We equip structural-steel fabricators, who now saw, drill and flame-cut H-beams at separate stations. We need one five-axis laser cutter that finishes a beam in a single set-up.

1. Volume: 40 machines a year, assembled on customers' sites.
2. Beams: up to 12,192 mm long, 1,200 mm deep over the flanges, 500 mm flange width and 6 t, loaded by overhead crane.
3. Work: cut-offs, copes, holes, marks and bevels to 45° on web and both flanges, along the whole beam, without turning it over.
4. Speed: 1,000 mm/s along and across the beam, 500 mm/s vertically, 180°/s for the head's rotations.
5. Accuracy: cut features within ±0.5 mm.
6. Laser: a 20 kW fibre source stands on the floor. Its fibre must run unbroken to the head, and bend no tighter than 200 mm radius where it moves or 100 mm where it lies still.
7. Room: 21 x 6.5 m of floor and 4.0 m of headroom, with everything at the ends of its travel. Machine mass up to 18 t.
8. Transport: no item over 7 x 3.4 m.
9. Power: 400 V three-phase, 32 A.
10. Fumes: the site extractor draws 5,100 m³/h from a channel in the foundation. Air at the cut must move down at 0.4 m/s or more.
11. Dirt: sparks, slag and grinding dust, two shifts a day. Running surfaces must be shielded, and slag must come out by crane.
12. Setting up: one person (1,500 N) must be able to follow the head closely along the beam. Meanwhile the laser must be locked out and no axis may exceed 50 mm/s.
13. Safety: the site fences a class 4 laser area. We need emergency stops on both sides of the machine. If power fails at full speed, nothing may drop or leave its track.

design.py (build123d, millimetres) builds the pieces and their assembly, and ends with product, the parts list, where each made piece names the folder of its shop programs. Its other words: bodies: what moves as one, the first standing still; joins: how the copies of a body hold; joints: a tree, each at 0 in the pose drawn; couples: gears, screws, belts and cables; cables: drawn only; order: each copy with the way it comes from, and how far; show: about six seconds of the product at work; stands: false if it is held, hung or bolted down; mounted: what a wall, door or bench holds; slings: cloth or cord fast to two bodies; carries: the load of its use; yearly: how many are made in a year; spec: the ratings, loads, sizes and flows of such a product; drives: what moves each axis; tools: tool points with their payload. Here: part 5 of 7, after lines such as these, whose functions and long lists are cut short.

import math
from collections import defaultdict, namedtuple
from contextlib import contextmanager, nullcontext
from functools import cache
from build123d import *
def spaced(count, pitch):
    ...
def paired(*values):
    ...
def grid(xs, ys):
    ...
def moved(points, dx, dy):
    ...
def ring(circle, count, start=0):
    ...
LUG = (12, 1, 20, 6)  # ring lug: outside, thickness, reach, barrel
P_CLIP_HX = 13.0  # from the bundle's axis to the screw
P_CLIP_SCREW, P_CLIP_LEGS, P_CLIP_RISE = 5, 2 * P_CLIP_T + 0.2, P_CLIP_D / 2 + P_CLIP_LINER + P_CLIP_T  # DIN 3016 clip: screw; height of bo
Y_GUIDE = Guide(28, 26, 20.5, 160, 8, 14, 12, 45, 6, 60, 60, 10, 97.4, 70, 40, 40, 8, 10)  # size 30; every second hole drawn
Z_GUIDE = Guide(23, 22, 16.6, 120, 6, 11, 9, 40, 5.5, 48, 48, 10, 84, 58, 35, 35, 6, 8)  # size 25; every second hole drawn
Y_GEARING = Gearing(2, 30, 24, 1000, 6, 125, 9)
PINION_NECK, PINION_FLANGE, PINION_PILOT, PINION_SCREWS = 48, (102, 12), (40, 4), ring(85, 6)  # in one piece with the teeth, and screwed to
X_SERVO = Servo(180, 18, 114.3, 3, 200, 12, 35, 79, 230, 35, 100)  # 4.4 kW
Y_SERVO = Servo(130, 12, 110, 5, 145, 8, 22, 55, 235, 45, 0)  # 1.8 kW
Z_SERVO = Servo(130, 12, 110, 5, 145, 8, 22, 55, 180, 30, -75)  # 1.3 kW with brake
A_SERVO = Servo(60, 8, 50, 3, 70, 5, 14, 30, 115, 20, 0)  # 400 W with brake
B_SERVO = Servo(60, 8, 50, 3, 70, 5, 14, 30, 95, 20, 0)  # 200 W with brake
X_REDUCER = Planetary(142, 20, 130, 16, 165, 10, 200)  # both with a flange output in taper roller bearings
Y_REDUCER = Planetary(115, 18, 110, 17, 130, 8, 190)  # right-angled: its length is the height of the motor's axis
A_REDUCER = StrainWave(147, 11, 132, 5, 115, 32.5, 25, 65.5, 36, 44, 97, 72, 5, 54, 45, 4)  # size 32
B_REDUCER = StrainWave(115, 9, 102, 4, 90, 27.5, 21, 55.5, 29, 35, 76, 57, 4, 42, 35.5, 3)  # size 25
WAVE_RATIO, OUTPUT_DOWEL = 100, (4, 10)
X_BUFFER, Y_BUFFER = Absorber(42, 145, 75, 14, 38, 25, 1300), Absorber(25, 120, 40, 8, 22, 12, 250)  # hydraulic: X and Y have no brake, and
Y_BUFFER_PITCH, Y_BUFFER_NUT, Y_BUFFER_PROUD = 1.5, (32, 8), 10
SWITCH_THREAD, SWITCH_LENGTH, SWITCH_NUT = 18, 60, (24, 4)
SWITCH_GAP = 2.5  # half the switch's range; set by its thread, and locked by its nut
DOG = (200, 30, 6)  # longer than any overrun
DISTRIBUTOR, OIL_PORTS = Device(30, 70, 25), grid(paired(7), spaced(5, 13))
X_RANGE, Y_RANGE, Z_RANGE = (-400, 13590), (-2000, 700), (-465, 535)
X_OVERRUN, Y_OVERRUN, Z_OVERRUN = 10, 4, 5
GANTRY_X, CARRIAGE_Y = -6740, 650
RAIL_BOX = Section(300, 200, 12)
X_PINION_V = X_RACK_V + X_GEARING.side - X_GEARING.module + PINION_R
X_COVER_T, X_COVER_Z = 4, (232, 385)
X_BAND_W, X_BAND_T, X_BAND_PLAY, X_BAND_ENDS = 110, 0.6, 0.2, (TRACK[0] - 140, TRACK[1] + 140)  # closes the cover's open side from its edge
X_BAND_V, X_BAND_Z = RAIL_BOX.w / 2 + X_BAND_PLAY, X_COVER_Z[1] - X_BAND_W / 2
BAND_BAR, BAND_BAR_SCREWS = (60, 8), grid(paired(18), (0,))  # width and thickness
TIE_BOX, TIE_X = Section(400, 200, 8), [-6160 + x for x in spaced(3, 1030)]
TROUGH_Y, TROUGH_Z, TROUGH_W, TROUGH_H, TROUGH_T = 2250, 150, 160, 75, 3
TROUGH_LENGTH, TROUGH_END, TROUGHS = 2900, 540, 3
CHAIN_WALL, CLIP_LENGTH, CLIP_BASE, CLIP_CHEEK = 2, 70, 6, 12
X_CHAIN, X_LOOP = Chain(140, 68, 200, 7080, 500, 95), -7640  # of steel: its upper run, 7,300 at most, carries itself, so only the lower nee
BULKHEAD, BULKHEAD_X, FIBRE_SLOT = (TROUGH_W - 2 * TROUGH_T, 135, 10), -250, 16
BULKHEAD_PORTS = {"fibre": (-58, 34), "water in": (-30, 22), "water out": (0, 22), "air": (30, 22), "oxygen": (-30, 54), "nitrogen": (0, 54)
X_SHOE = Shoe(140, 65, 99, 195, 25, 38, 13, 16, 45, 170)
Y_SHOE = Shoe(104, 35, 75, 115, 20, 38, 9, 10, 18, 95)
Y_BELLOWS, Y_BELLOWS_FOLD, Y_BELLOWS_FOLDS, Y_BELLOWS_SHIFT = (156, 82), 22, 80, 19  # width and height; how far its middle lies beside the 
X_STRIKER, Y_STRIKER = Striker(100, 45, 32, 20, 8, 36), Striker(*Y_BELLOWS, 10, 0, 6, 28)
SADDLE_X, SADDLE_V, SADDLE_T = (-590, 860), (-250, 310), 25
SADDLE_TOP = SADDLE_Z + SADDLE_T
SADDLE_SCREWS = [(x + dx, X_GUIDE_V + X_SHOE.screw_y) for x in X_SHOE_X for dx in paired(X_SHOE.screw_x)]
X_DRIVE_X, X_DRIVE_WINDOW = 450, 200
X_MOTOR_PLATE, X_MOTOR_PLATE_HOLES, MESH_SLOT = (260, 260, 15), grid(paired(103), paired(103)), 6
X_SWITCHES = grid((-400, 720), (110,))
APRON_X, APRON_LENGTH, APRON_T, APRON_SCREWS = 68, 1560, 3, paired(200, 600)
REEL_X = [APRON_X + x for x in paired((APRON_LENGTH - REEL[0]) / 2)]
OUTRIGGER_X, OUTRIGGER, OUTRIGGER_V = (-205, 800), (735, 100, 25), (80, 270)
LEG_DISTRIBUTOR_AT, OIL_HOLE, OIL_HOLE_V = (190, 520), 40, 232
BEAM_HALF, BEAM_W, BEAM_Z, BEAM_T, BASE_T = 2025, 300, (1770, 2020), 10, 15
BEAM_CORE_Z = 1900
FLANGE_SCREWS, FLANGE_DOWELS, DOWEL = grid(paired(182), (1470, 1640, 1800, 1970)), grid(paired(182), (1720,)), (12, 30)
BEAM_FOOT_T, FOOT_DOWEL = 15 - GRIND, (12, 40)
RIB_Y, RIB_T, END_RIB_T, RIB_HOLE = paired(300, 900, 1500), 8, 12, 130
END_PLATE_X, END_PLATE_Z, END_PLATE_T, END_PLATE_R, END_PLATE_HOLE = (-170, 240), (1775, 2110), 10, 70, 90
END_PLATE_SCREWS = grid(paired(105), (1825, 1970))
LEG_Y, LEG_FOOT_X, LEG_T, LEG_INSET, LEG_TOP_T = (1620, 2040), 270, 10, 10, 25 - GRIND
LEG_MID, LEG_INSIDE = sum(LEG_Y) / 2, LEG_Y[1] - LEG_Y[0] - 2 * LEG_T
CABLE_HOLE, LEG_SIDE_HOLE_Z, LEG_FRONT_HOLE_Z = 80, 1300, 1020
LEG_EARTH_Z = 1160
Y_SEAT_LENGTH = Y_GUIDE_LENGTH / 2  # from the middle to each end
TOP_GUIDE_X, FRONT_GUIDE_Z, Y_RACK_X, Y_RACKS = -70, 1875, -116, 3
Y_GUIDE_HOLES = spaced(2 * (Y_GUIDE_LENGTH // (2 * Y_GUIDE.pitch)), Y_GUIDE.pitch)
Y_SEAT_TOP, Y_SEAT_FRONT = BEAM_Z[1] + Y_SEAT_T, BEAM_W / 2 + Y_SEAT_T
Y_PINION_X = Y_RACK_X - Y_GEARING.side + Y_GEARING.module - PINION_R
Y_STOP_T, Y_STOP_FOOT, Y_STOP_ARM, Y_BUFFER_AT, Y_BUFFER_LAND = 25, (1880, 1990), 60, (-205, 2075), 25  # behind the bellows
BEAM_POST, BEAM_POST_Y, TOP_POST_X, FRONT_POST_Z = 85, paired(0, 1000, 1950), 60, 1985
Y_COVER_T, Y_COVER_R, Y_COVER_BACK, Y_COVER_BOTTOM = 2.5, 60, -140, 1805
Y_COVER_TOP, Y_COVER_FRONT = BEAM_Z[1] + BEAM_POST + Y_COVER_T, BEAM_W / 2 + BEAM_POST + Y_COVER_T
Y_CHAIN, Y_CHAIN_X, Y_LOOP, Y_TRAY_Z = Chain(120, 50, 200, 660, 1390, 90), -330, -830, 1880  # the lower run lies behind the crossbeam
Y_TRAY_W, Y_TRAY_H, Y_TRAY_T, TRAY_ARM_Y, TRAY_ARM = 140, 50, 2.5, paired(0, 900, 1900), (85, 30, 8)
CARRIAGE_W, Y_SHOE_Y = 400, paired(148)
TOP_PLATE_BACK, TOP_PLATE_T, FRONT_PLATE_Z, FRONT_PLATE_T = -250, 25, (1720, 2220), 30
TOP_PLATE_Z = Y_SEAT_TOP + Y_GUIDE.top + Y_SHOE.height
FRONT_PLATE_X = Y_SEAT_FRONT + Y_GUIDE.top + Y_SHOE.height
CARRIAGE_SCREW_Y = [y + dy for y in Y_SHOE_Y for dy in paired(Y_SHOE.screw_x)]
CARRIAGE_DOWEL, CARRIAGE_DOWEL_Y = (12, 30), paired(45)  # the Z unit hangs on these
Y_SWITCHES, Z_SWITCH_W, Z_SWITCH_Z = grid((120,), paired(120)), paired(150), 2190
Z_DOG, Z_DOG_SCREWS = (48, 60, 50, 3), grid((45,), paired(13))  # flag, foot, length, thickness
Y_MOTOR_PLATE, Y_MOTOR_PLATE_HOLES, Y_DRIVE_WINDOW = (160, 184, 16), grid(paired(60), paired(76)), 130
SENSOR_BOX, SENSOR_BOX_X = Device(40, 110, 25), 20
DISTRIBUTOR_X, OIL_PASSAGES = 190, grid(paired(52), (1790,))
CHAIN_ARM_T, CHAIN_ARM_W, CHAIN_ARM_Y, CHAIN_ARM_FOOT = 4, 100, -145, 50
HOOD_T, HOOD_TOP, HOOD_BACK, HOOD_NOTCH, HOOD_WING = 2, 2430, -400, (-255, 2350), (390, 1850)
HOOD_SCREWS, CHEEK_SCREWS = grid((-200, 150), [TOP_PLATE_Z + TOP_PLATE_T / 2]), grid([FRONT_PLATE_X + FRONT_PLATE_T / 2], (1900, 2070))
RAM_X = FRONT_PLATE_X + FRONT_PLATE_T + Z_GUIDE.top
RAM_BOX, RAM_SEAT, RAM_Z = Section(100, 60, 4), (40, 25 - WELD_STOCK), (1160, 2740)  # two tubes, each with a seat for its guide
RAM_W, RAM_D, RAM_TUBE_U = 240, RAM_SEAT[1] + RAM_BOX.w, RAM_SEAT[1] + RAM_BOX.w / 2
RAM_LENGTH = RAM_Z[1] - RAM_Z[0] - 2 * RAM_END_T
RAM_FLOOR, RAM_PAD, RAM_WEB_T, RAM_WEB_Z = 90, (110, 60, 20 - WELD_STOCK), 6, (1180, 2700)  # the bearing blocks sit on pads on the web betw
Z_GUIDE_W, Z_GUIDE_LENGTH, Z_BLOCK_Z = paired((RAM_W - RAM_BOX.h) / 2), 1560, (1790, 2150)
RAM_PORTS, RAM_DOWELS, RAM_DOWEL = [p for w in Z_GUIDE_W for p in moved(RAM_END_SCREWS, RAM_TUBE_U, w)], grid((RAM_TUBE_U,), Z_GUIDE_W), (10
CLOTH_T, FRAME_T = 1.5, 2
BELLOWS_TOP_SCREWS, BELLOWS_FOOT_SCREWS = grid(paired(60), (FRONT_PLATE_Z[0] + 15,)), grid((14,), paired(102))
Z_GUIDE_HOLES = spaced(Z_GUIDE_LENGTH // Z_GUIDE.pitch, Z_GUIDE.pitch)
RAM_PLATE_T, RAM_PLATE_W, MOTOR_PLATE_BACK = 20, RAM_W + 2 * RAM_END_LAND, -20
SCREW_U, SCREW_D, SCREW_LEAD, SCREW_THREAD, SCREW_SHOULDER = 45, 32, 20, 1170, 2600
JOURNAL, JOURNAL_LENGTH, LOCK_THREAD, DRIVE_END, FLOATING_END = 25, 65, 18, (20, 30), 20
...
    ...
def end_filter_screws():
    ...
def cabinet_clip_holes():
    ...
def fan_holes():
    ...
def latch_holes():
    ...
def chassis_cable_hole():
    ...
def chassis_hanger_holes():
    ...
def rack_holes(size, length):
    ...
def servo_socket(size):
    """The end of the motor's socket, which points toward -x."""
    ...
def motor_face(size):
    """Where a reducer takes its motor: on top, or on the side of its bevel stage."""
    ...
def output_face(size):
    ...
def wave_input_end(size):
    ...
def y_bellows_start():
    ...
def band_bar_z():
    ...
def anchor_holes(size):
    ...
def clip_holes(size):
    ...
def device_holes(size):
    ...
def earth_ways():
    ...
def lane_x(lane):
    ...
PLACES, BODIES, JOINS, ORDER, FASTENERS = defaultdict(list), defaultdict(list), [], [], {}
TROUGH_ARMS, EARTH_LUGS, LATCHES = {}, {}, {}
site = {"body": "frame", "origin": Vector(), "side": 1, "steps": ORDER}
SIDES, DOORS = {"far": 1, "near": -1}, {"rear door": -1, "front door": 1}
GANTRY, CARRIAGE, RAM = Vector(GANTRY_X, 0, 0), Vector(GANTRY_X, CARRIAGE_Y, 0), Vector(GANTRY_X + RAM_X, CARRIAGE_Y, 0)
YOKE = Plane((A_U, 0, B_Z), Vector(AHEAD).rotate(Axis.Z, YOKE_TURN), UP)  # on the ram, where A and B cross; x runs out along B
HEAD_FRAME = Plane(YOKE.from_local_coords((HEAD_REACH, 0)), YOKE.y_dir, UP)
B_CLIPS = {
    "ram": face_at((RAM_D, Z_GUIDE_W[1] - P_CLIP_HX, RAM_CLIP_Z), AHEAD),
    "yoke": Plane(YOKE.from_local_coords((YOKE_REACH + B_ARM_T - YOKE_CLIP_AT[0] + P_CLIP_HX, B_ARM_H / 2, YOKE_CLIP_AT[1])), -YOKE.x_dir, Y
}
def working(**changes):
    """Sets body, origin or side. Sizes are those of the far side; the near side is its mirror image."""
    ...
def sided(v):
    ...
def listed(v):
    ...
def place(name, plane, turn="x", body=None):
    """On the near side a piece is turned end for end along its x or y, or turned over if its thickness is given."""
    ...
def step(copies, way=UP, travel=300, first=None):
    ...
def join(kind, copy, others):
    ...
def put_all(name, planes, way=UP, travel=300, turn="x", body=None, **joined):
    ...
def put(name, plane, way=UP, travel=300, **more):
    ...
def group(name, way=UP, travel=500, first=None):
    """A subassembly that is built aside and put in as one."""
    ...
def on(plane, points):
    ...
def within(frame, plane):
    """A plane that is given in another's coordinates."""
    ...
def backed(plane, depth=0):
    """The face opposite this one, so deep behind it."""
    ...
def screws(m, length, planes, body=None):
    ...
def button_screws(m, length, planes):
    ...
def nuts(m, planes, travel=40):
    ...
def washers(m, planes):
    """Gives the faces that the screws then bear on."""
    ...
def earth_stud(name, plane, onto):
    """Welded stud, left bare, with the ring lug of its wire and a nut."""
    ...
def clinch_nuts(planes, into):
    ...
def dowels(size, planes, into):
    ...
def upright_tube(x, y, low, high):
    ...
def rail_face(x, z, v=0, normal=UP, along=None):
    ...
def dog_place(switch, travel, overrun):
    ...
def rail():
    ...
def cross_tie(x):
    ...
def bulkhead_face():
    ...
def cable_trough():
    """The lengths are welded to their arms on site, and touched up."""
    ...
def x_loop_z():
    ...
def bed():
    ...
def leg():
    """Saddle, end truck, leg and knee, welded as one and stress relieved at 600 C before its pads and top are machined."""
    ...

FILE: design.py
def pinion_drive(axis, joint, plate, reducer, servo, lengths):
    """Reducer, pinion and motor on a plate whose top face is given; they are put on it in this order."""
    shaft, rotor, part = f"{joint} pinion", f"{joint} rotor", lambda name, at, body=None: place(f"{axis} {name}", at, "y", body)
    thickness, sink, hold, motor = lengths
    flange_face = within(plate, motor_face(reducer))
    _, output, sun = step([part("reducer", plate), part("reducer output", plate, shaft), part("reducer input", flange_face, rotor)], UP, 200)
    screws(reducer.screw, hold, on(backed(plate, thickness - sink), ring(reducer.circle, 4, 45)))
    step([part("pinion", plate.offset(-output_face(reducer)), shaft)], DOWN, 60)
    screws(8, 25, on(backed(plate, output_face(reducer) + PINION_FLANGE[1]), PINION_SCREWS), shaft)  # with threadlocker, like every screw on the gantry
    step([part("motor", flange_face), part("rotor", flange_face, rotor)], flange_face.z_dir, 120)
    screws(servo.screw, motor, on(flange_face.offset(servo.plate), ring(servo.circle, 4, 45)))
    axes = {shaft: plate, rotor: flange_face}
    PINION_DRIVES[joint] = PinionDrive(site["body"], {name: (site["origin"] + sided(at.origin), at.z_dir) for name, at in axes.items()}, output, sun)


PinionDrive, PINION_DRIVES = namedtuple("PinionDrive", "on axes output sun"), {}


def x_drive(name):
    t = X_MOTOR_PLATE[2]
    plate = rail_face(X_DRIVE_X, SADDLE_TOP + t, X_PINION_V)
    with group("X drive", UP, 700, first=(0, 9, 0)):
        put("X motor plate", plate.offset(-t))
        pinion_drive("X", f"X {name}", plate, X_REDUCER, X_SERVO, (t, 0, 30, 35))
    screws(12, 35, washers(12, on(plate, X_MOTOR_PLATE_HOLES)))


def x_way_covers():
    """Two roll-up bands close the rail cover's open side: the gantry lays one down behind it as it takes up the other."""
    with group("way covers", FAR, 200):
        for end, name in enumerate(("Rear X band", "Front X band")):
            sign = 2 * end - 1
            mouth = rail_face(REEL_X[end], X_BAND_Z, X_BAND_V, (0, 0, sign), (sign, 0, 0))
            bar = rail_face(X_BAND_ENDS[end] - GANTRY_X, band_bar_z(), RAIL_BOX.w / 2)
            band, *ends = step([place(name, mouth, 0), place("Band reel", mouth, 0), place("Band bar", bar, body="frame")], FAR, 200)
            join("glue", band, ends)  # it is sold bonded to its drum and its bar
        put("Saddle apron", rail_face(APRON_X, 0), FAR, 200)
        spots = on(rail_face(APRON_X, 0, SADDLE_V[1] + APRON_T, FAR), flipped(apron_screws()))
        button_screws(6, 12, spots[len(APRON_SCREWS):])
    button_screws(6, 12, spots[:len(APRON_SCREWS)])
    with working(body="frame", origin=Vector()):
        button_screws(6, 16, [p for x in X_BAND_ENDS for p in on(rail_face(x, band_bar_z(), RAIL_BOX.w / 2 + BAND_BAR[1], FAR), BAND_BAR_SCREWS)])


def tray_z():
    return Y_TRAY_Z - Y_TRAY_T


def crossbeam(leg_tops):
    """Welded, stress relieved at 600 C, and then milled on its seats, and ground on these and on its feet."""
    with group("crossbeam"):
        base = put("Beam base", level(BEAM_Z[0]))
        ribs = put_all("Beam rib", [face_at((0, y + RIB_T / 2, 0), NEAR) for y in RIB_Y], weld=[base])
        ribs += put_all("Beam end rib", [face_at((0, y + END_RIB_T / 2, 0), NEAR) for y in paired(BEAM_HALF - END_RIB_T / 2)], weld=[base])
        shell = put("Beam shell", level(0), weld=[base, *ribs[-2:]])
        for name, way in (("Top seat", FAR), ("Near top seat", NEAR)):
            put(name, level(BEAM_Z[1]), weld=[shell])
            put("Front seat", face_at((BEAM_W / 2, 0, FRONT_GUIDE_Z), AHEAD, way), AHEAD, weld=[shell])
        arms = put_all("Tray arm", [face_at((-BEAM_W / 2, y - TRAY_ARM[2] / 2, tray_z()), FAR, BEHIND) for y in TRAY_ARM_Y], BEHIND, weld=[shell])
        for side in SIDES.values():
            put("Chain tray", face_at((Y_CHAIN_X, 0, tray_z()), UP, (0, side, 0)), weld=[arm for y, arm in zip(TRAY_ARM_Y, arms) if side * y >= 0])
            with working(side=side):
                put("Beam foot", level(BEAM_Z[0] - BEAM_FOOT_T), DOWN, 60, weld=[base])
                put("Y stop", face_at((0, Y_SEAT_LENGTH + Y_STOP_T, 0), NEAR), BEHIND, 60, turn=Y_STOP_T, weld=[shell])
    for side, top in zip(SIDES.values(), leg_tops):
        with working(side=side):
            dowels(FOOT_DOWEL, on(level(BEAM_Z[0] + BASE_T - FOOT_DOWEL[1]), FLANGE_DOWELS), top)
            screws(16, 50, on(level(BEAM_Z[0] + BASE_T), FLANGE_SCREWS))


def y_way_covers(end_plate):
    """A bellows over each guide, under the crossbeam's cover, from the carriage to one end."""
    y = y_bellows_start() - Y_STRIKER.t
    top, front = face_at((TOP_GUIDE_X, y, BEAM_Z[1]), FAR, BEHIND), face_at((BEAM_W / 2, y, FRONT_GUIDE_Z), NEAR, DOWN).offset(-Y_STRIKER.t)
    for name, at, shift in (("Y striker", top, Y_BELLOWS_SHIFT), ("Bellows plate", front, -Y_BELLOWS_SHIFT)):
        plate = put(name, at, FAR, 30, turn=Y_STRIKER.t)
        face = at.offset(Y_STRIKER.t * (at.z_dir.Y > 0))
        screws(Y_STRIKER.screw, 20, [face_at(face.from_local_coords(p), FAR) for p in y_shoe_end_holes()])
        cuff = Plane(face.from_local_coords((shift, 0)), at.y_dir.cross(Vector(FAR)), FAR)
        put(("Near Y bellows", "Far Y bellows")[site["side"] > 0], cuff, at.y_dir, 150, glue=[plate, end_plate])


def y_axis():
    seats = face_at((TOP_GUIDE_X, 0, Y_SEAT_TOP), UP, FAR), face_at((Y_SEAT_FRONT, 0, FRONT_GUIDE_Z), AHEAD, NEAR)
    for at in seats:
        put("Y guide", at, at.z_dir, 100)
        screws(Y_GUIDE.screw, 25, on(at.offset(Y_GUIDE.height - Y_GUIDE.sink), grid(Y_GUIDE_HOLES, [0])))
    racks = face_at((Y_RACK_X, 0, Y_SEAT_TOP), UP, FAR)
    for at in on(racks, grid(spaced(Y_RACKS, Y_GEARING.length), [0])):
        put("Y rack", at, UP, 100)
    screws(Y_GEARING.screw, 30, on(racks.offset(Y_GEARING.side - Y_GEARING.screw - 1), grid(rack_holes(Y_GEARING, Y_RACKS * Y_GEARING.length), [Y_GEARING.back])))
    with working(body="carriage", origin=CARRIAGE):
        for at in seats:
            blocks = on(at, grid(Y_SHOE_Y, [0]))
            put_all("Y block", blocks, FAR, 1700)
            put_all("Y shoe", [b.offset(Y_GUIDE.top) for b in blocks], at.z_dir, 100)
            screws(Y_GUIDE.thread, 20, [p for b in blocks for p in on(b.offset(Y_GUIDE.top + Y_SHOE.plate - Y_SHOE.sink), block_holes(Y_GUIDE))])
    for side in SIDES.values():
        with working(side=side):
            mouth = face_at((Y_BUFFER_AT[0], Y_SEAT_LENGTH - Y_BUFFER_PROUD, Y_BUFFER_AT[1]), NEAR)
            step([place("Y buffer", mouth), place("Y buffer rod", mouth)], NEAR, Y_BUFFER.length)
            put("Y buffer nut", backed(mouth, Y_BUFFER_PROUD + Y_STOP_T), FAR, Y_BUFFER.length)
            end_plate = put("Beam end plate", face_at((0, BEAM_HALF + END_PLATE_T, 0), NEAR), FAR, 60, turn=END_PLATE_T)
            screws(8, 20, on(face_at((0, BEAM_HALF + END_PLATE_T, 0), FAR), flipped(END_PLATE_SCREWS)))
            with working(body="carriage", origin=CARRIAGE):
                y_way_covers(end_plate)
    posts = on(level(BEAM_Z[1]), grid([TOP_POST_X], BEAM_POST_Y)), on(face_at((BEAM_W / 2, 0, 0), AHEAD), grid(BEAM_POST_Y, [FRONT_POST_Z]))
    for row in posts:
        put_all("Beam post", row, row[0].z_dir, 30)
    dogs = [face_at((x, dog_place(CARRIAGE_Y + y, travel, Y_OVERRUN), Y_COVER_TOP), UP, FAR) for (x, y), travel in zip(Y_SWITCHES, Y_RANGE)]
    with group("beam cover", AHEAD, 500):
        put_all("Limit dog", dogs, UP, 50, weld=[put("Beam cover", level(0))])
    for row in posts:
        button_screws(6, 12, [at.offset(BEAM_POST + Y_COVER_T) for at in row])


def limit_switches(planes, nut_face):
    """Screwed into a plate to their gap; a nut on that plate locks each."""
    put_all("Limit switch", planes, planes[0].z_dir, SWITCH_LENGTH + 20)
    put_all("Switch nut", [nut_face.shift_origin(at.origin.project_to_plane(nut_face)) for at in planes], nut_face.z_dir, SWITCH_LENGTH)


def anchor_bolts(planes, t):
    button_screws(6, 16, planes)
    nuts(6, [backed(at, t + CHAIN_WALL) for at in planes], 60)


def y_loop_z():
    return Y_TRAY_Z + Y_CHAIN.height / 2 + Y_CHAIN.radius

def carriage_top():
    top = level(TOP_PLATE_Z + TOP_PLATE_T)
    t, plate = Y_MOTOR_PLATE[2], on(top, [(Y_PINION_X, 0)])[0]
    top_plate = put("Carriage top", level(TOP_PLATE_Z))
    dowels(CARRIAGE_DOWEL, on(face_at((FRONT_PLATE_X - CARRIAGE_DOWEL[1] / 2, 0, TOP_PLATE_Z + TOP_PLATE_T / 2), AHEAD), grid(CARRIAGE_DOWEL_Y, [0])), top_plate)
    screws(Y_SHOE.screw, 45, on(top, grid([TOP_GUIDE_X - Y_SHOE.screw_y], CARRIAGE_SCREW_Y)))
    wall_unit("Sensor box", SENSOR_BOX, on(top, [(SENSOR_BOX_X, 0)]))
    wall_unit("Oil distributor", DISTRIBUTOR, on(top, [(DISTRIBUTOR_X, 0)]))
    with group("Y drive", UP, 500, first=(-8, 0, 0)):
        put("Y motor plate", plate)
        pinion_drive("Y", "Y", face_at(plate.offset(t).origin, UP, NEAR), Y_REDUCER, Y_SERVO, (t, 9, 20, 25))
    screws(10, 35, washers(10, on(plate.offset(t), Y_MOTOR_PLATE_HOLES)))
    limit_switches(on(level(Y_COVER_TOP + DOG[2] + SWITCH_GAP), Y_SWITCHES), top)
    chain = face_at((GANTRY_X + Y_CHAIN_X, Y_LOOP, y_loop_z()), UP, FAR)
    clip = face_at((Y_CHAIN_X, CHAIN_ARM_Y, y_clip_z()), UP, FAR)
    clip_copy = place("Y chain clip", clip)
    with working(body="gantry", origin=Vector()):
        step([place("Y chain", chain), clip_copy])
        anchor_bolts(on(backed(chain, y_loop_z() - tray_z()), anchor_holes(Y_CHAIN)), Y_TRAY_T)
    put("Chain arm", face_at((0, CHAIN_ARM_Y, 0)))
    screws(6, 16, on(top.offset(CHAIN_ARM_T), chain_arm_screws()))
    button_screws(6, 16, on(clip.offset(CLIP_BASE + CHAIN_ARM_T), clip_holes(Y_CHAIN)))


def wall_unit(name, size, planes):
    put_all(name, planes, planes[0].z_dir, 100)
    screws(5, 10, [p for at in planes for p in on(at.offset(3), device_holes(size))])


def bearing(name, z, way):
    at = face_at((SCREW_U, 0, z))
    inner, _ = step([place(f"{name} inner", at, body="Z screw"), place(f"{name} outer", at)], way, 120)
    join("press", inner, ["Ball screw-1"])  # the journals come ground to k5, and are drawn at size


def ball_screw():
    axis = lambda z, normal=UP: face_at((SCREW_U, 0, z), normal)
    with group("ball screw", BEHIND, 200):
        step([place("Ball screw", axis(SCREW_SHOULDER), body="Z screw"), place("Ball nut", axis(NUT_Z), body="carriage")])
        with working(body="carriage"):
            put("Nut bracket", axis(NUT_Z), DOWN, 700)
            screws(8, 25, on(axis(NUT_Z + NUT_FLANGE[2]), NUT_HOLES))
            put_all("Small buffer", on(axis(NUT_Z), Z_BUFFERS), UP, 30)
            put_all("Small buffer", on(axis(NUT_Z - NUT_BRACKET[1], DOWN), Z_BUFFERS), DOWN, 30)
        put("Fixed bearing block", axis(FIXED_BLOCK_Z), UP, 150)
        for k in range(2):  # back to back; the lock nut preloads them
            bearing("Thrust bearing", SCREW_SHOULDER + k * BEARING[2], UP)
        cap = axis(FIXED_BLOCK_Z + FIXED_BLOCK_H + CAP_GAP)
        put("Bearing cap", cap, UP, 100)
        screws(5, 16, on(cap.offset(CAP_T), ring(CAP_CIRCLE, 4, 45)))
        with working(body="Z screw"):
            put("Bearing spacer", axis(SCREW_SHOULDER + 2 * BEARING[2]), UP, 100)
            put("Lock nut", axis(SCREW_SHOULDER + 2 * BEARING[2] + spacer_length()), UP, 60)
            put("Coupling", face_at((SCREW_U, 0, SCREW_SHOULDER + JOURNAL_LENGTH + 2), UP, BEHIND), UP, 60, clamp=["Ball screw-1"])
        bearing("Floating bearing", SCREW_SHOULDER - SCREW_THREAD - BEARING[2], DOWN)
        put("Circlip", axis(SCREW_SHOULDER - SCREW_THREAD - BEARING[2] - 1.2), DOWN, 20, body="Z screw", snap=["Ball screw-1"])
        put("Floating bearing block", axis(FLOATING_BLOCK_Z), DOWN, 60)
    screws(8, 90, on(face_at((RAM_FLOOR - 78, 0, 0), BEHIND, NEAR), grid(BLOCK_SCREW_W, block_screw_z())))


def wave_drive(axis, face, output_x, reducer, servo, depth, turned_body, hold):
    """Strain wave unit with its hub from the front of a housing so deep, and the motor from the back."""
    rotor, turned_face = f"{axis} rotor", Plane(face.origin, output_x, face.z_dir)
    shaft_end, back = (Plane(face.offset(z).origin, -face.x_dir, -face.z_dir) for z in (wave_input_end(reducer), -depth))
    with group(f"{axis} reducer", face.z_dir, 120):
        _, output, _ = step([place(f"{axis} reducer", face), place(f"{axis} reducer output", turned_face, body=turned_body), place(f"{axis} reducer input", face, body=rotor)])
        put(f"{axis} hub", shaft_end, shaft_end.z_dir, 40, body=rotor)
        screws(reducer.end_screw, 10, on(shaft_end.offset(HUB_FLANGE), ring(reducer.end_circle, 6)), rotor)
    screws(reducer.screw, hold, on(face.offset(reducer.plate), ring(reducer.circle, 12)))
    with working(body=turned_body):
        dowels(OUTPUT_DOWEL, on(turned_face.offset(reducer.face - OUTPUT_DOWEL[1] / 2), output_dowel(reducer)), output)
    step([place(f"{axis} motor", back), place(f"{axis} rotor", back, body=rotor)], back.z_dir, 60)
    screws(servo.screw, 16, on(back.offset(servo.plate), ring(servo.circle, 4, 45)))


def ram_weldment():
    """Welded, stress relieved at 600 C, and then milled on seats, pads and ends. Gives the upper pad, and the ends."""
    middle, tubes, ends = sum(RAM_Z) / 2, [], {}
    with group("ram"):
        for name, w in zip(("Near ram tube", "Far ram tube"), Z_GUIDE_W):
            tubes.append(put(name, face_at((RAM_TUBE_U, w, middle), FAR, UP), AHEAD))
            put("Ram seat", face_at((RAM_SEAT[1], w, middle), BEHIND, UP), BEHIND, 60, weld=tubes[-1:])
            for sign in (-1, 1):
                ends[w, sign] = put("Ram end", face_at((RAM_TUBE_U, w, middle + sign * RAM_LENGTH / 2), (0, 0, sign)), (0, 0, sign), 60, weld=tubes[-1:])
            if len(tubes) == 1:
                web = put("Ram web", face_at((RAM_FLOOR + RAM_PAD[2] + RAM_WEB_T, 0, 0), BEHIND, UP), FAR, 150, weld=tubes)
        join("weld", web, tubes[1:])
        pads = put_all("Ram pad", [face_at((RAM_FLOOR + RAM_PAD[2], 0, z), BEHIND, UP) for z in block_screw_z()], BEHIND, 150, weld=[web])
    return pads[-1], ends


def z_unit():
    """Ram, ball screw and guides on the carriage's front plate."""
    foot = RAM_Z[0] - RAM_PLATE_T
    with group("Z unit", AHEAD, 500), working(body="ram", origin=RAM):
        pad, ends = ram_weldment()
        dowels(BLOCK_DOWEL, on(face_at((RAM_FLOOR + BLOCK_DOWEL[1] / 2, 0, 0), BEHIND, NEAR), grid(BLOCK_DOWEL_W, block_screw_z()[1:])), pad)
        guides = [face_at((0, w, sum(RAM_Z) / 2), BEHIND, UP) for w in Z_GUIDE_W]
        put_all("Z guide", guides, BEHIND, 60)
        screws(Z_GUIDE.screw, 25, [p for at in guides for p in on(at.offset(Z_GUIDE.height - Z_GUIDE.sink), grid(Z_GUIDE_HOLES, [0]))])
        put_all("Z block", [face_at((0, w, z), BEHIND, UP) for w, z in grid(Z_GUIDE_W, Z_BLOCK_Z)], UP, 1100, body="carriage")
        for side, z in z_dogs():
            flank = face_at((0, side * RAM_W / 2, z), (0, side, 0))
            put("Z dog", flank, flank.z_dir, 30)
            screws(5, 12, washers(5, on(flank.offset(Z_DOG[3]), Z_DOG_SCREWS)))
        ball_screw()
        for (w, sign), end in ends.items():
            dowels(RAM_DOWEL, [face_at((RAM_TUBE_U, w, RAM_Z[sign > 0]), (0, 0, sign)).offset(-RAM_DOWEL[1] / 2)], end)
        put("Z motor plate", level(RAM_Z[1]), UP, 60)
        screws(8, 35, on(level(RAM_Z[1] + RAM_PLATE_T), RAM_PORTS))
        flange_face = face_at((SCREW_U, 0, RAM_Z[1] + RAM_PLATE_T), UP, BEHIND)
        step([place("Z motor", flange_face), place("Z rotor", flange_face, body="Z screw")], UP, 100)
        screws(Z_SERVO.screw, 30, on(flange_face.offset(Z_SERVO.plate), ring(Z_SERVO.circle, 4, 45)))
        with group("wrist housing", DOWN, 200):
            face = face_at((A_U, 0, A_Z), DOWN)
            housing = put("Wrist housing", face)
            dowels(YOKE_DOWEL, on(face_at((A_U, 0, foot - YOKE_DOWEL[1] / 2)), A_BOX_DOWELS), housing)
            put("Ram foot", level(foot))
            screws(8, 25, on(face_at((A_U, 0, RAM_Z[0] - 9)), A_BOX_SCREWS))
            wave_drive("A", face, YOKE.x_dir, A_REDUCER, A_SERVO, A_BOX_T, "yoke", 20)
        screws(8, 35, on(under(foot), RAM_PORTS))
        with working(body="carriage", origin=CARRIAGE):
            plate = face_at((FRONT_PLATE_X, 0, 0), AHEAD)
            rear = face_at((FRONT_PLATE_X, 0, 0), BEHIND)
            with group("carriage front", BEHIND, 60):
                put("Carriage front", plate)
                limit_switches(on(face_at((RAM_X - Z_DOG[3] - SWITCH_GAP, 0, Z_SWITCH_Z), BEHIND), grid(Z_SWITCH_W, [0])), plate.offset(FRONT_PLATE_T))
            screws(Z_GUIDE.thread, 30, on(rear.offset(-7), flipped(z_block_screws())))
            screws(8, 35, on(rear.offset(-10), flipped(moved(NUT_BRACKET_SCREWS, 0, NUT_Z - NUT_BRACKET[1] / 2))))
        cloth, *frames = step([place("Z bellows", level(0), body="carriage"), place("Z bellows frame", level(0)), place("Z bellows top frame", level(0), body="carriage")], BEHIND, 100)
        join("glue", cloth, frames)  # it is sold bonded to its frames
        screws(5, 10, on(under(foot - FRAME_T), BELLOWS_FOOT_SCREWS))
        screws(5, 10, on(face_at((FRONT_PLATE_X - RAM_X - FRAME_T, 0, 0), BEHIND, NEAR), BELLOWS_TOP_SCREWS), "carriage")
    screws(10, 50, on(plate.offset(FRONT_PLATE_T), grid(CARRIAGE_SCREW_Y, (FRONT_GUIDE_Z - Y_SHOE.screw_y, TOP_PLATE_Z + TOP_PLATE_T / 2))))


def z_chain_and_covers():
    put("Carriage cover", level(0), UP, 800)
    near = face_at((0, -CARRIAGE_W / 2, 0), NEAR)
    put("Carriage cheek", near, NEAR, 30)
    button_screws(6, 12, on(near.offset(HOOD_T), HOOD_SCREWS + CHEEK_SCREWS))
    far, anchor = face_at((0, chain_bracket_y(), 0), NEAR), face_at((Z_LOOP_X - Z_CHAIN.radius - Z_CHAIN.height / 2 - CHAIN_PLATE_T, 0, fixed_plate_z()), AHEAD)
    with group("chain bracket", FAR, 60):
        put("Fixed chain plate", anchor, FAR, 60, weld=[put("Chain bracket", far)])
    button_screws(6, 16, [backed(at) for at in on(far, HOOD_SCREWS)])
    chain = place("Z chain", face_at((Z_LOOP_X, Z_CHAIN_Y, Z_LOOP), AHEAD, DOWN))
    with working(body="ram", origin=RAM):
        front, clip = face_at((RAM_D, 0, 0), AHEAD), face_at((z_clip_u() - CLIP_BASE, Z_CHAIN_Y, moving_plate_z()), AHEAD, DOWN)
        put("Moving chain plate", level(moving_plate_z()), FAR, 60)
        screws(6, 12, on(face_at((0, RAM_W / 2 + CHAIN_PLATE_T, moving_plate_z()), FAR), grid(MOVING_PLATE_SCREWS, [0])))
        step([chain, place("Z chain clip", clip)], FAR, 300)
        button_screws(6, 16, on(clip.offset(CLIP_BASE + CHAIN_PLATE_T), clip_holes(Z_CHAIN)))
        put_all("Ram post", on(front, RAM_POSTS), AHEAD, 30)
        put("Ram cover", face_at((RAM_D + RAM_POST + RAM_COVER_T, 0, 0), BEHIND, NEAR), AHEAD, 300)
        button_screws(6, 12, on(front.offset(RAM_POST + RAM_COVER_T), RAM_POSTS))
    anchor_bolts(on(backed(anchor), [(Z_CHAIN_Y + across, 0) for _, across in anchor_holes(Z_CHAIN)]), CHAIN_PLATE_T)


HEAD_PARTS = ("Head body", "Head lens", "Window drawer", "Window seal", "Protective window", "Sensor cone", "Ceramic ring", "Nozzle", "Fibre plug")


def wrist():
    out = YOKE.x_dir
    with working(body="yoke", origin=RAM):
        back, face = Plane((A_U, 0, YOKE_Z), out, DOWN), within(YOKE, face_at((YOKE_REACH + B_ARM_T, 0, 0), AHEAD))
        plate = put("Yoke back", back, DOWN, 60)
        screws(A_REDUCER.out_screw, 25, on(back.offset(YOKE_T - 6), ring(A_REDUCER.out_circle, 12)))
        dowels(YOKE_DOWEL, on(face.offset(-B_ARM_T - YOKE_DOWEL[1] / 2), yoke_joint(YOKE_DOWELS)), plate)
        with group("tilt drive", out, 250):
            put("Yoke arm", face)
            wave_drive("B", face, face.x_dir, B_REDUCER, B_SERVO, B_ARM_T, "head", 16)
        screws(8, 60, on(face.offset(-YOKE_SINK), yoke_joint(YOKE_SCREWS)))
    with working(body="head", origin=RAM):
        plate = face.offset(B_REDUCER.face - PILOT)
        head_plate = put("Head plate", plate, out, 60)
        dowels(YOKE_DOWEL, on(plate.offset(HEAD_PLATE_T - YOKE_DOWEL[1] / 2), HEAD_DOWELS), head_plate)
        screws(B_REDUCER.out_screw, 16, on(plate.offset(HEAD_PLATE_T - 4.5), ring(B_REDUCER.out_circle, 12)))
        heights = {"Head lens": (COLLIMATOR_Z, FOCUS_Z), "Window drawer": (DRAWER_Z,), **dict.fromkeys(("Window seal", "Protective window"), (DRAWER_Z + DRAWER[2],))}
        step([place(name, HEAD_FRAME.offset(z)) for name in HEAD_PARTS for z in heights.get(name, (0,))], out, 200)
        screws(6, 30, on(backed(plate), HEAD_PLATE_SCREWS))
    for body, at in B_CLIPS.items():
        with working(body=body, origin=RAM):
            step([place("P clip band", at), place("P clip liner", at)], at.z_dir, 30)
            screws(P_CLIP_SCREW, 10, washers(P_CLIP_SCREW, on(at.offset(P_CLIP_LEGS), [(P_CLIP_HX, 0)])))


# ---------------------------------------------------------------- guard, platform and cabinet
def guard_side(end):
    sign, corner_x, root_x, rail_name = 2 * end - 1, GUARD_X[end], ROOT_X[end], ("Rear side rail", "Front side rail")[end]
    root = put("Guard root", upright_tube(root_x, GUARD_Y, *GUARD_Z), turn="y")
    rails = put_all(rail_name, [face_at(((corner_x + root_x) / 2, GUARD_Y, z), UP, BEHIND) for z in GUARD_RAIL_Z], FAR, 100, weld=[root])
    corner = put("Guard post", upright_tube(corner_x, GUARD_Y, *GUARD_Z), FAR, 100, weld=rails)
    if end:
        put_all("Guard stile", [upright_tube(x, GUARD_Y, *GUARD_RAIL_Z[:2]) for x in STILE_X], FAR, 100, weld=rails[:2])
    sill = put("Guard sill", face_at((corner_x, (GUARD_IN + OPENING + GUARD_BOX.w) / 2, GUARD_RAIL_Z[0]), UP, FAR), (sign, 0, 0), 100, weld=[corner])
    jamb = put("Guard jamb", upright_tube(corner_x, OPENING + GUARD_BOX.w / 2, GUARD_Z[0], GUARD_RAIL_Z[1] - GUARD_BOX.h / 2), (sign, 0, 0), 100, weld=[sill])
    return rails, corner, sill, jamb


def guard(end):
    """One welded half of the guard, behind or ahead of the legs."""
    sign, corner_x = 2 * end - 1, GUARD_X[end]
    out, face_x, frames = (sign, 0, 0), corner_x + sign * GUARD_BOX.w / 2, {}
    with group("guard", out, 400):
        for side in SIDES.values():
            with working(side=side):
                frames[side] = guard_side(end)
        cross = put_all("Guard cross rail", [face_at((corner_x, 0, z), UP, (0, sign, 0)) for z in GUARD_RAIL_Z[1:]], out, 100, weld=[frame[1] for frame in frames.values()])
        for side, (rails, corner, sill, jamb) in frames.items():
            with working(side=side):
                join("weld", jamb, cross[:1])
                a = Vector(corner_x - sign * (GUARD_BOX.w / 2 + BRACE_REACH), GUARD_IN, GUARD_RAIL_Z[2])
                b = Vector(corner_x - sign * GUARD_BOX.w / 2, GUARD_IN - BRACE_REACH * math.tan(math.radians(BRACE_ANGLE)), GUARD_RAIL_Z[2])
                put("Guard brace", Plane((a + b) / 2, b - a, (0, 0, sign)), UP, 100, turn=0, weld=[rails[2], cross[1]])
                skin = face_at((face_x, GUARD_OUT, GUARD_Z[0] + (1 - end) * PANEL_H), (0, 0, sign), out)
                put(("Rear panel", "Front panel")[end], skin, (sign, 1, 0), 100, turn=PANEL_H, weld=[corner, sill, jamb, *rails[:2]])
    for side in SIDES.values():
        with working(side=side):
            screws(10, 25, on(face_at((ROOT_X[end], GUARD_IN - FIN_T, 0), NEAR), grid([0], ROOT_SCREW_Z)))
            pane = face_at(((corner_x + ROOT_X[end]) / 2, GUARD_OUT + FILTER_T, 0), NEAR)
            put(("Rear filter", "Front filter")[end], pane, FAR, 30, turn=FILTER_T)
            button_screws(4, 10, washers(4, on(backed(pane), flipped(grid(side_filter_screws(end), GUARD_RAIL_Z[1:])))))
            put("End filter", face_at((face_x - (1 - end) * FILTER_T, 0, 0), AHEAD), out, 30, turn=FILTER_T)
            button_screws(4, 10, washers(4, [face_at((face_x + sign * FILTER_T, y, z), out, FAR) for y, z in grid(end_filter_screws(), GUARD_RAIL_Z[1:]) if y > 0]))


def stop_station(at, t):
    step([place("Stop box", at), place("Stop button", at.offset(STOP_BOX[1]))], at.z_dir, 100)
    button_screws(5, 12, [backed(p, t) for p in on(at, STOP_SCREWS)])


def desk_face():
    """Its z points down through the desk."""
    slope = math.radians(DESK_SLOPE)
    return Plane((PLATFORM_X[1] - WALL_T - 2 * WALL_T * math.sin(slope), -DESK_AT[0], DESK_AT[1]), FAR, (math.sin(slope), 0, -math.cos(slope)))


def platform():
    """On the near side, where y runs the other way."""
    with group("platform", NEAR, 700):
        with working(side=-1):
            bars = put_all("Outrigger", [rail_face(x, SADDLE_TOP) for x in OUTRIGGER_X])
        floor = put("Platform floor", face_at((sum(PLATFORM_X) / 2, -sum(PLATFORM_Y) / 2, PLATFORM_TOP), DOWN), weld=bars)
        wall = put("Platform wall", face_at((PLATFORM_X[1], -sum(WALL_Y) / 2, (PLATFORM_TOP + WALL_TOP) / 2), BEHIND, NEAR), weld=[floor])
        stiffener = put("Wall post", upright_tube(SCREEN_X[1] + GUARD_BOX.w / 2, -PLATFORM_Y[0] - GUARD_BOX.w / 2, *WALL_POST_Z), BEHIND, 100, weld=[wall])
        put("Saddle screen", face_at((sum(SCREEN_X) / 2, -PLATFORM_Y[0] - WALL_FLANGE, (PLATFORM_TOP + SCREEN_TOP) / 2), FAR), weld=[floor, stiffener])
        put("Console desk", desk_face(), BEHIND, 100, weld=[wall])
        railing = put("Side railing", face_at((SIDE_RAILING_X[0], -RAILING_Y, PLATFORM_TOP)), weld=[floor])
        put("Side knee rail", face_at((sum(SIDE_RAILING_X) / 2, -RAILING_Y, KNEE_RAIL_Z)), FAR, 60, weld=[railing])
        put("Grab post", face_at((GRAB_POST_X, -RAILING_Y, PLATFORM_TOP)), weld=[floor])
        put("Step", face_at((STEP_X, -PLATFORM_Y[1], STEP_Z)), NEAR, 60, weld=[floor])
    with working(side=-1):
        screws(16, 45, on(rail_face(0, SADDLE_TOP + OUTRIGGER[2]), grid(OUTRIGGER_X, OUTRIGGER_V)))
    console = Plane(desk_face().from_local_coords((0, -DESK_MID)), NEAR, -desk_face().z_dir)
    put("Console", console, console.z_dir, 100)
    button_screws(5, 12, [backed(p, WALL_T) for p in on(console, CONSOLE_SCREWS)])
    stop_station(face_at((PLATFORM_X[1] - WALL_T, -STOP_AT[0], STOP_AT[1]), BEHIND, NEAR), WALL_T)
    mat = face_at((MAT_AT[0], -MAT_AT[1], PLATFORM_TOP))
    put("Safety mat", mat, UP, 100)
    button_screws(6, 16, on(mat.offset(MAT[2]), MAT_SCREWS))
    wall_unit("Oil pump", OIL_PUMP, [PUMP_FACE])
    put("Service hood", face_at((sum(SERVICE_X), -LEG_Y[1] - SERVICE_D, 0), FAR, BEHIND), NEAR, 200)
    button_screws(5, 10, on(face_at((0, -LEG_Y[1] - SERVICE_T, 0), NEAR), SERVICE_SCREWS))


CHASSIS_FACE = face_at((CABINET_MID[0], CABINET_Y[0] + CABINET_T + CHASSIS_BOSS[1] + CHASSIS[2], CABINET_MID[1]), FAR, BEHIND)
FAN_FACE, VENT_FACE = (face_at((CABINET_X[0], *at), BEHIND) for at in (FAN_AT, VENT_AT))
MAIN_SWITCH_FACE = face_at((CABINET_X[0], *MAIN_SWITCH_AT), BEHIND)
GAS_FACE = face_at((LEG_INSET - BEAM_W / 2, *GAS_PANEL_AT), BEHIND, NEAR)
PUMP_FACE = face_at((LEG_INSET - BEAM_W / 2, -OIL_PUMP_AT[0], OIL_PUMP_AT[1]), BEHIND, NEAR)


def hinge_pins(sign):
    """At the corner of the cabinet's side (-1 behind, 1 ahead) and its door; x points out of that side and y out of the door."""
    return [face_at((CABINET_MID[0] + sign * (CABINET_W / 2 + HINGE_OFFSET), CABINET_Y[1] + HINGE_OFFSET, CABINET_MID[1] + z), (0, 0, sign), (sign, 0, 0)) for z in HINGE_Z]


def hinge_spots(sign, on_door):
    """Where the hinges' screws pass the outside of the cabinet's side, or of its door."""
    local = [(along, -HINGE_OFFSET, z) if on_door else (-HINGE_OFFSET, along, z) for along, z in HINGE_HOLES]
    return [face_at(pin.from_local_coords(p), FAR if on_door else (sign, 0, 0)) for pin in hinge_pins(sign) for p in local]


def cabinet_door(name, sign):
    door = face_at((CABINET_MID[0] + sign * CABINET_W / 4, CABINET_Y[1], CABINET_MID[1]), NEAR, (sign, 0, 0))
    with working(body=name):
        with group("door", FAR, 60):
            leaf = put("Cabinet door", door)
            earth_stud(("door", sign), face_at((door.origin.X, CABINET_Y[1] - CABINET_T, DOOR_EARTH_Z), NEAR), leaf)
            clinch_nuts([backed(at, CABINET_T) for at in hinge_spots(sign, True)], leaf)
            for at in on(backed(door), latch_holes()):
                latch, toward_lip = f"latch {len(LATCHES) + 1}", math.copysign(1, at.origin.Z - CABINET_MID[1])
                parts = step([place("Latch body", at), place("Latch cam", at, body=latch)], NEAR, 40)
                put("Latch nut", at, FAR, 20)
                LATCHES[latch] = name, GANTRY + at.origin, (0, -sign * toward_lip, 0), parts
    for pin in hinge_pins(sign):
        step([place("Hinge frame leaf", pin), place("Hinge door leaf", pin, body=name)], (sign, 1, 0), 30)
    for on_door, body in ((False, "gantry"), (True, name)):
        with working(body=body):
            button_screws(5, 10, [at.offset(HINGE[2]) for at in hinge_spots(sign, on_door)])


def cabinet():
    inside, middle_y = face_at((0, CABINET_Y[0] + CABINET_T, 0), FAR, BEHIND), sum(CABINET_Y) / 2
    with group("cabinet", UP, 1500):
        shell = put("Cabinet shell", face_at((0, CABINET_Y[0], 0)))
        floor = put("Cabinet floor", face_at((CABINET_MID[0], middle_y, CABINET_BOTTOM)), DOWN, 60, weld=[shell])
        roof = put("Cabinet roof", face_at((CABINET_MID[0], middle_y, CABINET_TOP), DOWN, BEHIND), UP, 60, weld=[shell])
        put_all("Chassis boss", on(CHASSIS_FACE.offset(-CHASSIS[2] - CHASSIS_BOSS[1]), CHASSIS_SCREWS), FAR, 700, weld=[shell])
        put_all("Chassis spacer", on(inside, grid(HANGER_SCREW_X, HANGER_Z)), FAR, 700, weld=[shell])
        earth_stud("cabinet", face_at((*FLOOR_EARTH_AT, CABINET_BOTTOM + CABINET_T), UP, NEAR), floor)
        for face in (FAN_FACE, VENT_FACE):
            clinch_nuts(on(backed(face, CABINET_T), fan_holes()), shell)
        for sign in (-1, 1):
            clinch_nuts([backed(at, CABINET_T) for at in hinge_spots(sign, False)], shell)
        put("Wall grommet", on(inside, [(0, LEG_SIDE_HOLE_Z)])[0], FAR, 20, snap=[shell])
        for lid, seal, slot, z in ((floor, "Floor grommet", FLOOR_SLOT_AT, CABINET_BOTTOM + CABINET_T), (roof, "Slot grommet", ROOF_SLOT_AT, CABINET_TOP)):
            put(seal, face_at((*slot, z)), UP, 20, snap=[lid])
    screws(6, 12, on(level(CABINET_BOTTOM + CABINET_T), cabinet_clip_holes()))
    chassis = put("Chassis", CHASSIS_FACE.offset(-CHASSIS[2]), FAR, 700)
    put("Chassis grommet", on(CHASSIS_FACE, [chassis_cable_hole()])[0], FAR, 20, snap=[chassis])
    screws(8, 16, on(CHASSIS_FACE, CHASSIS_SCREWS))
    screws(10, 40, washers(10, on(CHASSIS_FACE, chassis_hanger_holes())))  # the cabinet leaves the crane's hook once these are in
    for name, (size, spots) in DEVICES.items():
        wall_unit(name, size, on(CHASSIS_FACE, spots))
    posts = on(CHASSIS_FACE, moved(BOARD_HOLES, *BOARD_AT))
    put_all("Board post", posts, FAR, 30)
    put("IO board", on(CHASSIS_FACE.offset(BOARD_POST), [BOARD_AT])[0], FAR, 60)
    screws(3, 6, [at.offset(BOARD_POST + BOARD[2]) for at in posts])
    for name, face in (("Filter fan", FAN_FACE), ("Exit filter", VENT_FACE)):
        put(name, face, BEHIND, 100)
        screws(5, 16, on(face.offset(10), fan_holes()))
    put("Main switch body", MAIN_SWITCH_FACE.offset(-CABINET_T), AHEAD, 30)
    put("Main switch front", MAIN_SWITCH_FACE, BEHIND, 30)
    button_screws(4, 16, on(MAIN_SWITCH_FACE.offset(MAIN_SWITCH[1]), MAIN_SWITCH_HOLES))
    stop_station(face_at((CABINET_X[0], *CABINET_STOP_AT), BEHIND, NEAR), CABINET_T)
    gland = face_at((CABINET_X[0], *GLAND_AT), BEHIND)
    step([place(f"Cable gland {part}", gland) for part in ("body", "seal", "dome nut")], BEHIND, 30)
    put("Cable gland locknut", gland, AHEAD, 30)
    for name, sign in DOORS.items():
        cabinet_door(name, sign)

def lay_out():
    for side in SIDES.values():
        with working(side=side):
            rail()
    for x in TIE_X:
        cross_tie(x)
    bed()
    leg_tops = []
    with working(body="gantry", origin=GANTRY):
        for name, side in SIDES.items():
            with working(side=side):
                with group("leg"):
                    outer, top = leg()
                    if name == "far":
                        put_all("Cabinet hanger", [face_at((0, LEG_Y[1] + HANGER_BOX.w / 2, z)) for z in HANGER_Z], FAR, 60, weld=[outer])
                        earth_stud("leg", face_at((0, LEG_Y[1], LEG_EARTH_Z), FAR, UP), outer)
                leg_tops.append(top)
                screws(X_SHOE.screw, 60, on(rail_face(0, SADDLE_TOP), SADDLE_SCREWS))
                x_drive(name)
                x_way_covers()
                wall_unit("Oil distributor", DISTRIBUTOR, [face_at((LEG_DISTRIBUTOR_AT[0], LEG_Y[1], LEG_DISTRIBUTOR_AT[1]), FAR, UP)])
    cable_trough()
    with working(body="gantry", origin=GANTRY):
        limit_switches(on(rail_face(0, X_COVER_Z[1] + DOG[2] + SWITCH_GAP), X_SWITCHES), level(SADDLE_TOP))
        wall_unit("Gas panel", GAS_PANEL, [GAS_FACE])
        crossbeam(leg_tops)
        y_axis()
        with working(body="carriage", origin=CARRIAGE):
            carriage_top()
            z_unit()
            z_chain_and_covers()
        wrist()
        guard(0)
        guard(1)
        platform()
        cabinet()


lay_out()


# ================================================================ cables and hoses
POWER, SIGNAL, MOTOR, FIBRE, WATER, GAS = "black rubber", "grey plastic", "black rubber", "dark grey plastic", "black plastic", "black plastic"
EARTH, OIL = "green plastic", "black plastic"
LOOM_Y, RISER_Y, DIP_Z, ENTRY_Z = 2470, 2100, 2165, (2130, 1950, 1800)
FIBRE_R, MOVING_FIBRE_R = 100, 200  # the fibre's least bend where it lies still, and where it moves
HEAD_LOOP_Z, HEAD_LOOP, HEAD_LOOP_RISE = 1610, ((720, 310, 1650), (720, -270, 1490)), 160  # its corners: under the Z chain, in front of the ram, over the fibre's plug
B_LOOP_BELLY, B_LOOP_LEAD = ((245, 70, 1385), (180, 60, 130)), (30, 40)  # its corners before the ram and over the yoke; straight below the upper clip, and above the lower
SECOND_ROW = 1.25  # of a unit's terminals, for 24 V and signals


def via(body, *corners, origin=GANTRY):
    """Corners of a cable's way; a fourth number is the bend's radius."""
    return [(body, origin + Vector(tuple(c)[:3]), tuple(c)[3:]) for c in corners]


def cable(d, finish, *ways):
    corners = [c for way in ways for c in way]
    runs = [(b[1] - a[1]).normalized() for a, b in zip(corners, corners[1:])]
    points = [(*corners[0][:2], runs[0])]
    for (body, at, radius), before, after in zip(corners[1:], runs, runs[1:]):
        reach = (radius or [3 * d])[0] * math.tan(math.radians(before.get_angle(after)) / 2)
        points += [(body, at - before * reach, before), (body, at + after * reach, after)]
    points.append((*corners[-1][:2], runs[-1]))
    points = [p for p, last in zip(points, [None] + points) if not last or (p[1] - last[1]).length > 1]
    return {"d": d, "finish": finish, "through": [[body, [round(c, 1) for c in at], listed(way)] for body, at, way in points]}


def terminal(name, k=0, end=-1, dx=0, loom=0):
    """From a unit's lower or upper terminals, or a plug of the board, out to the loom."""
    if name in BOARD_PLUGS:
        at = CHASSIS_FACE.from_local_coords((BOARD_AT[0] + BOARD_PLUGS[name][0] + dx, BOARD_AT[1] + BOARD_PLUGS[name][1], BOARD_POST + BOARD[2] + TERMINAL_H))
    else:
        size, (x, y) = DEVICES[name][0], DEVICES[name][1][k]
        at = CHASSIS_FACE.from_local_coords((x + dx, y + end * 0.35 * size.h, size.d))
    return via("gantry", at, (at.X, LOOM_Y + loom, at.Z))


def earth_way(k, loom):
    size, ((x, y),) = DEVICES["Earth bar"]
    at = CHASSIS_FACE.from_local_coords((x, y + earth_ways()[k], size.d))
    return via("gantry", (at.X, LOOM_Y + loom, at.Z), at)


def from_lug(name, out):
    body, at = EARTH_LUGS[name]
    return via(body, *[(at * Pos(LUG[2] + x, 0, (LUG[1] + LUG[3]) / 2)).position for x in (0, out)], origin=Vector())


def main_switch_way(side, out):
    """Out of its lower or upper terminals."""
    at = MAIN_SWITCH_FACE.offset(-0.7 * MAIN_SWITCH_BODY[1]).origin
    return via("gantry", *[at + Vector(0, 0, side * (MAIN_SWITCH_BODY[0] / 2 + z)) for z in (0, out)])


def link(d, finish, a, b, loom=0):
    return cable(d, finish, terminal(*a, loom=loom), terminal(*b, loom=loom)[::-1])


def from_port(lane):
    """From behind the bulkhead into the X chain's lane; the fibre passes through, on its way from the laser."""
    (y, z), face = BULKHEAD_PORTS[lane], bulkhead_face()
    if lane == "fibre":
        return via("frame", face.from_local_coords((y, z, TROUGH_END - face.origin.X)), origin=Vector())
    corners = [(y, z, -2 * BULKHEAD[2]), (y, z, -90), (X_LANES[lane], X_CHAIN.height / 2, -270)]
    return via("frame", *[face.from_local_coords(c) for c in corners], origin=Vector())


def x_chain_way(lane, x, *radius):
    y, r, z = TROUGH_Y + X_LANES[lane], X_CHAIN.radius, x_loop_z()
    return from_port(lane) + via("frame", (X_LOOP - r, y, z - r, r), origin=Vector()) + via("gantry", (X_LOOP - r - GANTRY_X, y, z + r, r), (x, y, z + r, *radius))


def up_the_leg(lane, foot):
    """From the X chain, between leg and cabinet, to the tray."""
    x, low, high = lane_x(lane), x_loop_z() + X_CHAIN.radius, y_loop_z() - Y_CHAIN.radius
    return x_chain_way(lane, foot) + via("gantry", (foot, RISER_Y, low), (foot, RISER_Y, 700), (x, RISER_Y, 1000), (x, RISER_Y, high))


def through_roof(lane, *unit):
    x, y, z, loom, tray = lane_x(lane), ROOF_SLOT_AT[1] + ROOF_ENTRIES[lane][0], CABINET_TOP - 60, 130 + Y_LANES[lane], y_loop_z() - Y_CHAIN.radius - LAYERS[lane]
    return terminal(*unit, loom=loom) + via("gantry", (x, LOOM_Y + loom, z), (x, y, z), (x, y, tray))


def through_floor(entry, *unit, z):
    (x, dy, _), inside = FLOOR_ENTRIES[entry], CABINET_BOTTOM + 70
    return terminal(*unit) + via("gantry", (x, LOOM_Y, inside), (x, FLOOR_SLOT_AT[1] + dy, inside), (x, FLOOR_SLOT_AT[1] + dy, z))


def y_chain_way(lane, y, *radius):
    x, r, z = lane_x(lane), Y_CHAIN.radius + LAYERS[lane], y_loop_z()
    return via("gantry", (x, Y_LOOP - r, z - r, r)) + via("carriage", (x, Y_LOOP - r, z + r, r), (x, CARRIAGE_Y + y, z + r, *radius))


def ram_lane(lane):
    """Where a line lies in front of the ram, inside its cover: u and w."""
    return RAM_D + 14, Y_LANES[lane]


def z_chain_way(lane):
    """Through the Y chain, and down and up into the Z chain."""
    w, r, layer = Y_LANES[lane], Z_CHAIN.radius + LAYERS[lane], LAYERS[lane]
    x, y, low, turn = lane_x(lane), Z_CHAIN_Y + w, DIP_Z - layer, FIBRE_R + w - Y_LANES["fibre"]
    up = via("carriage", (x, 130, low, FIBRE_R), (x, y, low, turn), (Z_LOOP_X - r, y, low, FIBRE_R), (Z_LOOP_X - r, y, Z_LOOP + r, r), origin=CARRIAGE)
    return y_chain_way(lane, -50, FIBRE_R) + up + via("ram", (Z_LOOP_X + r, y, Z_LOOP + r, r), origin=CARRIAGE)


def into_ram_cover(lane):
    u, w = ram_lane(lane)
    corners = (Z_LOOP_X + Z_CHAIN.radius, Z_CHAIN_Y + w, ENTRY_Z[0] - w / 2, FIBRE_R), (RAM_X + u, RAM_COVER[1][0] + w, ENTRY_Z[1] - w / 2, FIBRE_R)
    return z_chain_way(lane) + via("ram", *corners, origin=CARRIAGE)


def down_the_ram(lane, z):
    u, w = ram_lane(lane)
    return into_ram_cover(lane) + via("ram", (u, w, ENTRY_Z[2] - w / 2), (u, w, z), origin=RAM)


def on_head(*corners):
    return via("head", *[(*HEAD_FRAME.from_local_coords(c[:3]), *c[3:]) for c in corners], origin=RAM)


def head_loop(lane, port, top):
    """From the Z chain's end bracket in one free loop, 2,250 long, which follows both wrist axes. The fibre lies outermost, and the other lines are tied to it."""
    w, layer, inward = Y_LANES[lane], LAYERS[lane], Y_LANES["fibre"] - Y_LANES[lane]
    r = MOVING_FIBRE_R - inward
    drop = (Z_LOOP_X + Z_CHAIN.radius + layer - RAM_X, Z_CHAIN_Y + w, HEAD_LOOP_Z + layer, MOVING_FIBRE_R - layer)
    turn = [(u - inward, side - math.copysign(inward, side), z + layer, r) for u, side, z in HEAD_LOOP]
    return z_chain_way(lane) + via("ram", drop, *turn, origin=RAM) + on_head((*port, PLUG_TOP + HEAD_LOOP_RISE + layer, r), (*port, top))


def to_head_port(lane, k):
    return head_loop(lane, HEAD_PORTS[k], HEAD_Z[1] + HEAD_PORT[1])


def fibre_way():
    """In one length from the laser to the head."""
    r, x, run_z, tray = FIBRE_R, lane_x("fibre"), x_loop_z() + X_CHAIN.radius, y_loop_z() - Y_CHAIN.radius
    riser = x_chain_way("fibre", -290, r) + via("gantry", (-290, 1985, run_z, r), (-290, 1985, 1100, r), (x - 40, 2135, 1700, r), (x, 2135, tray, r))
    return riser + head_loop("fibre", (0, 0), PLUG_TOP)


def socket(copy, servo, body, out=60):
    """Straight into a motor's socket, or into the angled plug on it."""
    name, k = copy.split("-")
    at, way = Vector(servo_socket(servo)) + Vector(0, 0, servo.plug), Vector(0, 0, servo.plug).normalized() if servo.plug else Vector(BEHIND)
    return via(body, *[(PLACES[name][int(k) - 1] * Pos(at + way * back)).position for back in (out, 0)], origin=Vector())


def b_loop():
    """From the ram's clip to the yoke's in a free loop, 520 long, which follows the swivel above the head's sweep; then along the yoke to the motor."""
    upper, lower = (B_CLIPS[body].offset(P_CLIP_RISE).origin for body in ("ram", "yoke"))
    (below, above), up = B_LOOP_LEAD, Vector(UP)
    on_ram = via("ram", upper + up * below, upper - up * below, B_LOOP_BELLY[0], origin=RAM)
    return on_ram + via("yoke", YOKE.from_local_coords(B_LOOP_BELLY[1]), lower + up * above, lower - up * YOKE_CLIP_AT[1], origin=RAM) + socket("B motor-1", B_SERVO, "yoke", 40)


def into_leg(entry, y, z, *unit):
    """Through the cabinet's back into the far leg, and in it up or down to z."""
    dx, dz, _ = WALL_ENTRIES[entry]
    return terminal(*unit, loom=30 + dx) + via("gantry", (dx, LOOM_Y + 30 + dx, LEG_SIDE_HOLE_Z + dz), (dx, y, LEG_SIDE_HOLE_Z + dz), (dx, y, z))


def over_the_beam(entry, z, *unit):
    """Up the far leg, through the crossbeam's ribs and down the near leg."""
    dx, dz, _ = WALL_ENTRIES[entry]
    return into_leg(entry, LEG_MID, BEAM_CORE_Z + dz, *unit) + via("gantry", (dx, -LEG_MID, BEAM_CORE_Z + dz), (dx, -LEG_MID, z))


def out_of_leg(side, dy, dz):
    y, z = side * (LEG_MID + LEG_INSIDE / 4 + dy), LEG_FRONT_HOLE_Z + dz
    return via("gantry", (110, y, z), (LEG_FOOT_X, y, z))


def to_wall(entry, unit, dy, dz, *end):
    """From the near leg along the guard, and up into a unit on the platform's wall."""
    lane, height = -GUARD_OUT - 50 - dy, LEG_FRONT_HOLE_Z + dz
    return over_the_beam(entry, height, *unit) + out_of_leg(-1, dy, dz) + via("gantry", (330, lane, height), (PLATFORM_X[1] - 120, lane, height), *end)


def switch_plug(k, body, out):
    return via(body, *[(PLACES["Limit switch"][k] * Pos(0, 0, SWITCH_LENGTH + 12 + back)).position for back in (out, 0)], origin=Vector())
